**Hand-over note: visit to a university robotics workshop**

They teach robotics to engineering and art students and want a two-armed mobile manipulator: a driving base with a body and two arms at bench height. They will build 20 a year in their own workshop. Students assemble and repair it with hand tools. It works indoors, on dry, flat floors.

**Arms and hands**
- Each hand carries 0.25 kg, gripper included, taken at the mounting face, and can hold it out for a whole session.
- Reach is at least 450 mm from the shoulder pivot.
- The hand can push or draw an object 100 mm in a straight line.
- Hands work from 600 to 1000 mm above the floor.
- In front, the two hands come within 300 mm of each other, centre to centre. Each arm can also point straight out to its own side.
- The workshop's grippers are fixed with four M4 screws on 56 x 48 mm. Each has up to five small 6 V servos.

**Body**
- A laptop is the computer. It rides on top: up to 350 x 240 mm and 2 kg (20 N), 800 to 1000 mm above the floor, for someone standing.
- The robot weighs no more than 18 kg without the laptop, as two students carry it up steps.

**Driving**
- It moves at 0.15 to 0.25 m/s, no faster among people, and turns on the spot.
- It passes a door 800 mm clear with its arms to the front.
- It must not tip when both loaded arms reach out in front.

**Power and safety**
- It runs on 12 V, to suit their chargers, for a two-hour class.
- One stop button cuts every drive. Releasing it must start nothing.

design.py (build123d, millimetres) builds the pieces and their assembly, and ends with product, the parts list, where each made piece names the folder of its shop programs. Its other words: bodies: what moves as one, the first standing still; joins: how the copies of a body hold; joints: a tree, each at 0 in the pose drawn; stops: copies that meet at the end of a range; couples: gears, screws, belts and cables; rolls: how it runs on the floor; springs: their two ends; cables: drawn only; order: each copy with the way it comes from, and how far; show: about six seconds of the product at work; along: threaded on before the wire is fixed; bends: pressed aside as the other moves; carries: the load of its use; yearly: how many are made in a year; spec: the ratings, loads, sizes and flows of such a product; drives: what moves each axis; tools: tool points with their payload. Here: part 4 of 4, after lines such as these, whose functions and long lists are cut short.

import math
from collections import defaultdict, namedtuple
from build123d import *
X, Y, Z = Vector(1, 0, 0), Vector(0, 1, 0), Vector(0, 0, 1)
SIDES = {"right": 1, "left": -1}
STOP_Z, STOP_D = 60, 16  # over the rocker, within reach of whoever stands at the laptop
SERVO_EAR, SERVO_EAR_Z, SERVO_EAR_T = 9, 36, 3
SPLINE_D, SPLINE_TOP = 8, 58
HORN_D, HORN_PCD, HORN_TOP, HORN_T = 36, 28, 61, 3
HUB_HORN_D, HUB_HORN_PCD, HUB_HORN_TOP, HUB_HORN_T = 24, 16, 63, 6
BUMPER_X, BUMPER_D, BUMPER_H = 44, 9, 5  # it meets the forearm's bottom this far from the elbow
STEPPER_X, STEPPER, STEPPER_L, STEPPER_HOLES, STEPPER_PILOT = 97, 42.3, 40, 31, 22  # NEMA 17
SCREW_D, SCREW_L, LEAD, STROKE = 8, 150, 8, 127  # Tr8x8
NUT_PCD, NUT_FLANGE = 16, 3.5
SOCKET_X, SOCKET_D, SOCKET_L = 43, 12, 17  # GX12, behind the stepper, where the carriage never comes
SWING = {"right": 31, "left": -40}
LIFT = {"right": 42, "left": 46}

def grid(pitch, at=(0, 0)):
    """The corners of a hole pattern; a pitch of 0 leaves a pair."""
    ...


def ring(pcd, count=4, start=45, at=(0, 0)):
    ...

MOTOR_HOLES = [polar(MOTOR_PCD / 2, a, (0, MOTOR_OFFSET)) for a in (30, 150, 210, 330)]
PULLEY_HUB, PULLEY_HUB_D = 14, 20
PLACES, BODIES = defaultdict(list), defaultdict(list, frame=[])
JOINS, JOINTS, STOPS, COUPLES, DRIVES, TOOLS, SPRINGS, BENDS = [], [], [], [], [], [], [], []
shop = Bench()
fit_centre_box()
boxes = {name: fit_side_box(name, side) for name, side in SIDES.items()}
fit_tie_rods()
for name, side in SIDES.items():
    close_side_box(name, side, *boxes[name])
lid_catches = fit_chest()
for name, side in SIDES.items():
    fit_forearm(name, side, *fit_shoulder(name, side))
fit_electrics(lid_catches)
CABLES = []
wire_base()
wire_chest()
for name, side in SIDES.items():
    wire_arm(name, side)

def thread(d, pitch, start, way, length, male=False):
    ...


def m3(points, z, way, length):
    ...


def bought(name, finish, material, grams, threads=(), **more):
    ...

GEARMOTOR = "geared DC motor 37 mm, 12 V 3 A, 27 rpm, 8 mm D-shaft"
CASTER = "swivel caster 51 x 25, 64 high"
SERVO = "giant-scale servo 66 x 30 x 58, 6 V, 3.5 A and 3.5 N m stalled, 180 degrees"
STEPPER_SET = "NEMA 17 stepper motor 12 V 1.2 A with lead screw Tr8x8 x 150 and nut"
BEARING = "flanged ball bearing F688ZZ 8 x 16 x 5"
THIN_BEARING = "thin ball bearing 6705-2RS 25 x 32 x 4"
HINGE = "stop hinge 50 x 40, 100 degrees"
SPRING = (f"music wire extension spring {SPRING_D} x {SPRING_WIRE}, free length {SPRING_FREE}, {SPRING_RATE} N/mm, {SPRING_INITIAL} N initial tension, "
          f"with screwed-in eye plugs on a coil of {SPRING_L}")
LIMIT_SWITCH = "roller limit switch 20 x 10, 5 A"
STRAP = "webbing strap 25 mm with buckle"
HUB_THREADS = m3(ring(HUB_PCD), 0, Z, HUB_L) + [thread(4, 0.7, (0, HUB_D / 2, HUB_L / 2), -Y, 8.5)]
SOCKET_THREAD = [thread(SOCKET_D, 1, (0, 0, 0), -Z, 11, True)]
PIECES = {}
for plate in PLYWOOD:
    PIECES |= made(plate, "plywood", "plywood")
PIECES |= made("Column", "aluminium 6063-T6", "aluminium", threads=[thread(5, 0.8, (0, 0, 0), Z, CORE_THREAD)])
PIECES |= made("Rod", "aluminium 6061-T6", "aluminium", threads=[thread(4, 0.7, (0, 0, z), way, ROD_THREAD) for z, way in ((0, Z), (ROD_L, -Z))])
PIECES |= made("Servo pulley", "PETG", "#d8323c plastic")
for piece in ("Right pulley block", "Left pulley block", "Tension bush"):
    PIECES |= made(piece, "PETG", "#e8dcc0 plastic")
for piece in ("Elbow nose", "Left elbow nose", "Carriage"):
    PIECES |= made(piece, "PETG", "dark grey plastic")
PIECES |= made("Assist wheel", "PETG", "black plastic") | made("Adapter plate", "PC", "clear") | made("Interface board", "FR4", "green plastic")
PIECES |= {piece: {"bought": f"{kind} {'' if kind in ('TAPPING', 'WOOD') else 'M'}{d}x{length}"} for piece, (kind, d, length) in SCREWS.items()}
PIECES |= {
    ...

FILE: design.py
    "Wheel insert": {"bought": "INSERT M4x6"},
    "Sliding nut": bought("sliding T-slot nut M4 with spring ball, 20 series", "zinc steel", "mild steel S235", 2, [thread(4, 0.7, (0, 0, 1), -Z, 4.6)]),
    "Spacer": bought("nylon spacer 3.2 x 6 x 6", "white plastic", "PA6", 0.2),
    "Small spacer": bought("nylon spacer 2.4 x 4 x 6", "white plastic", "PA6", 0.1),
    "Wide spacer": bought("nylon spacer 4.3 x 10 x 6", "white plastic", "PA6", 0.4),
    "Servo spacer": bought("round standoff 8 x 36, tapped M3", "aluminium", "aluminium 6061-T6", 4.2, m3([(0, 0)], 0, Z, SERVO_EAR_Z)),
    "Shim": bought("shim washer 8 x 11 x 0.9", "steel", "stainless steel 304", 0.3),
    "Angle support": bought("cast corner bracket 20 x 20 x 17", "aluminium", "aluminium A380", 6),
    "Motor mount": bought("right-angle mount for 37 mm gearmotors", "aluminium", "aluminium 5052-H32", 15),
    "Hinge fixed leaf": bought(HINGE, "steel", "mild steel S235", 9),
    "Hinge moving leaf": bought(HINGE, "steel", "mild steel S235", 8),
    "Catch": bought("magnetic catch 28 x 12, 8 N", "white plastic", "ABS", 9),
    "Strike": bought("strike plate for a magnetic catch", "zinc steel", "mild steel S235", 4),
    "Gearmotor": bought(GEARMOTOR, "steel", "mild steel S235", 330, m3(MOTOR_HOLES, 0, -Z, 6)),
    "Gearmotor shaft": bought(GEARMOTOR, "steel", "steel C45", 14),
    "Hub": bought("set-screw hub 25 x 10, 8 mm bore", "aluminium", "aluminium 6061-T6", 11, HUB_THREADS),
    "Wheel": bought("robot wheel 127 x 28 with rubber tyre", "black rubber", "PP", 190),
    "Caster plate": bought(CASTER, "zinc steel", "mild steel S235", 60),
    "Caster fork": bought(CASTER, "zinc steel", "mild steel S235", 55),
    "Caster wheel": bought(CASTER, "grey rubber", "PP", 45),
    "Battery": bought("sealed lead-acid battery 12 V 8 Ah, 151 x 65 x 94", "dark grey plastic", "ABS", 2500),
    "Battery strap": bought("hook-and-loop strap 20 mm", "black fabric", "fabric", 8, flexible=True),
    "Stop button": bought("emergency stop switch 16 mm, latching, normally closed, 10 A", "#e8463c plastic", "PC", 22, [thread(STOP_D, 1, (0, 0, 0), -Z, 14, True)]),
    "Stop button nut": bought("panel nut M16 x 1", "black plastic", "PA6", 1, [thread(STOP_D, 1, (0, 0, 0), Z, 4)]),
    "Bus bar": bought("terminal bus bar, 2 x 4 way, 25 A", "black plastic", "PA6", 45),
    "Fuse holder": bought("blade fuse holder with 10 A fuse", "black plastic", "PA6", 15),
    "Control fuse holder": bought("blade fuse holder with 5 A fuse", "black plastic", "PA6", 15),
    "Drive relay": bought("two-pole power relay, 30 A DC, 12 V coil with diode", "black plastic", "PA6", 86),
    "Start button": bought("push button 12 mm, momentary, normally open, 2 A", "green plastic", "PA6", 5, SOCKET_THREAD),
    "Motor driver": bought("dual DC motor driver module 12 V, 2 x 7 A", "#a02020 plastic", "FR4", 40),
    "Lit fan": bought("fan 80 x 25 with blue LEDs, 12 V 2 W", "#2a9cff plastic", "PC", 75),
    "Floor fan": bought("fan 80 x 25, 12 V 2 W", "black plastic", "ABS", 70),
    "Forearm fan": bought("fan 40 x 10, 12 V 1 W", "black plastic", "ABS", 14),
    "Rocker switch": bought("changeover rocker switch KCD1, 10 A", "black plastic", "PA6", 5),
    "Rangefinder": bought("ultrasonic rangefinder HC-SR04, 5 V", "dark grey plastic", "FR4", 9),
    "Controller": bought("microcontroller board Mega 2560, 5 V", "#14707a plastic", "FR4", 37),
    "Converter": bought("step-down converter 12 V to 6 V 20 A, potted", "aluminium", "aluminium A380", 120),
    "Charging socket": bought("panel socket GX12, 2 pins, 5 A", "chrome", "zinc", 6, SOCKET_THREAD),
    "Tool socket": bought("panel socket GX12, 7 pins, 5 A", "chrome", "zinc", 6, SOCKET_THREAD),
    "Socket nut": bought("panel nut M12 x 1", "chrome", "brass C360", 1.5, [thread(SOCKET_D, 1, (0, 0, 0), Z, 3)]),
    "Right strap": bought(STRAP, "black fabric", "fabric", 25, flexible=True),
    "Left strap": bought(STRAP, "black fabric", "fabric", 25, flexible=True),
    "Servo": bought(SERVO, "black plastic", "PA6-GF30", 160),
    "Servo output": bought(SERVO, "steel", "steel C45", 6, m3([(0, 0)], SPLINE_TOP, -Z, 9)),
    "Horn": bought("round horn 36 mm, 15-tooth spline", "black paint", "aluminium 6061-T6", 9, m3(ring(HORN_PCD, 8, 0), HORN_TOP, -Z, HORN_T)),
    "Hub horn": bought("servo hub 24 mm, 15-tooth spline", "black paint", "aluminium 6061-T6", 7, m3(ring(HUB_HORN_PCD), HUB_HORN_TOP, -Z, HUB_HORN_T)),
    "Shoulder shaft": bought("D-shaft 8 x 89, drawn and ground", "steel", "steel C45", 34),
    "Bearing outer ring": bought(BEARING, "steel", "bearing steel 100Cr6", 3),
    "Bearing inner ring": bought(BEARING, "steel", "bearing steel 100Cr6", 1.5),
    "Thin bearing outer ring": bought(THIN_BEARING, "steel", "bearing steel 100Cr6", 3.5),
    "Thin bearing inner ring": bought(THIN_BEARING, "steel", "bearing steel 100Cr6", 3.5),
    "Shaft pulley": bought("timing pulley 5MGT-9, 18 teeth, 8 mm bore", "black paint", "aluminium 6061-T6", 23, [thread(4, 0.7, (0, PULLEY_HUB_D / 2, -PULLEY_HUB / 2), -Y, 6)]),
    "Belt": bought("timing belt 250-5MGT-9", "black rubber", "rubber", 9),
    "Pivot screw": bought("low-head shoulder screw 6 x 10, M5", "steel", "stainless steel 304", 5, [thread(5, 0.8, (0, 0, 0), -Z, 8, True)]),
    "Bumper": {"bought": f"FOOT {BUMPER_D}x{BUMPER_H}"},
    "Long spring post": bought("spring anchor post 10 x 37, M5", "blackened steel", "steel C45", 23.5, [thread(5, 0.8, (0, 0, 0), -Z, 15, True)]),
    "Short spring post": bought("spring anchor post 10 x 10, M4", "blackened steel", "steel C45", 5.2, [thread(4, 0.7, (0, 0, 0), -Z, 5.5, True)]),
    "Right spring": bought(SPRING, "steel", "spring steel", 34),
    "Left spring": bought(SPRING, "steel", "spring steel", 34),
    "Stepper": bought(STEPPER_SET, "blackened steel", "mild steel S235", 270, m3(grid((STEPPER_HOLES, STEPPER_HOLES)), 0, -Z, 5.5)),
    "Lead screw": bought(STEPPER_SET, "steel", "stainless steel 304", 55),
    "Lead nut": bought(STEPPER_SET, "brass", "brass C360", 12, m3(ring(NUT_PCD), 0, -Z, NUT_FLANGE)),
    "Home switch": bought(LIMIT_SWITCH, "black plastic", "PA6", 2),
    "Home switch lever": bought(LIMIT_SWITCH, "steel", "stainless spring steel 301", 0.2, flexible=True),
    "Power plug": bought("polarised power plug pair XT60, 30 A", "yellow plastic", "PA6", 7),
    "Trunk plug": bought("keyed, latching power plug pair, 4 poles, 30 A", "grey plastic", "PA6", 16),
    "USB plug": bought("USB A plug of the lead to the laptop", "black plastic", "PVC", 6),
    "Angled USB plug": bought("angled USB B plug of the lead to the laptop", "black plastic", "PVC", 6),
    "Lead plug": bought("keyed plug pair, 3 ways, 5 A", "black plastic", "PA6", 1),
    "Loom socket": bought("keyed panel socket, 16 pins, 5 A", "white plastic", "PA6", 3),
    "Loom plug": bought("keyed, latching plug of the loom, 16 pins, 5 A", "white plastic", "PA6", 3),
}

product = {
    "name": "Multipurpose Mobile Manipulator Mk 1",
    "yearly": 20,
    "pieces": PIECES,
    "bodies": BODIES,
    "joins": JOINS,
    "joints": JOINTS,
    "stops": STOPS,
    "couples": COUPLES,
    "springs": SPRINGS,
    "bends": BENDS,
    "drives": DRIVES,
    "tools": TOOLS,
    "rolls": {"along": [0, 1, 0], "wheels": [["right wheel", "Wheel-1"], ["left wheel", "Wheel-2"], ["caster wheel", "Caster wheel-1"]]},
    "carries": [{"on": ["Chest lid-1"], "newtons": 20}],  # a laptop
    "cables": CABLES,
    "order": shop.steps,
    "show": [{"move": {"roll": 250, **{f"{name} {axis}": to for name in SIDES for axis, to in (("shoulder", 88 - SWING[name]), ("extension", 75))}}, "seconds": 1.6},
             {"move": {f"{name} {axis}": to for name in SIDES for axis, to in (("elbow", -LIFT[name]), ("extension", STROKE))}, "seconds": 1.1},
             {"move": {"right elbow": -22 - LIFT["right"], "left elbow": 12 - LIFT["left"], "left shoulder": 72 - SWING["left"]}, "seconds": 0.6},
             {"move": {"right elbow": 12 - LIFT["right"], "left elbow": -22 - LIFT["left"], "right shoulder": 72 - SWING["right"], "right extension": 100, "left extension": 100}, "seconds": 0.6},
             {"move": {"right elbow": -22 - LIFT["right"], "left elbow": 12 - LIFT["left"], "right extension": 75, "left extension": 75}, "seconds": 0.6},
             {"move": {"roll": 0, **{f"{name} {axis}": 0 for name in SIDES for axis in ("shoulder", "elbow", "extension")}}, "seconds": 1.6}],
    "spec": {"grams": 15000, "volts": 12},
}
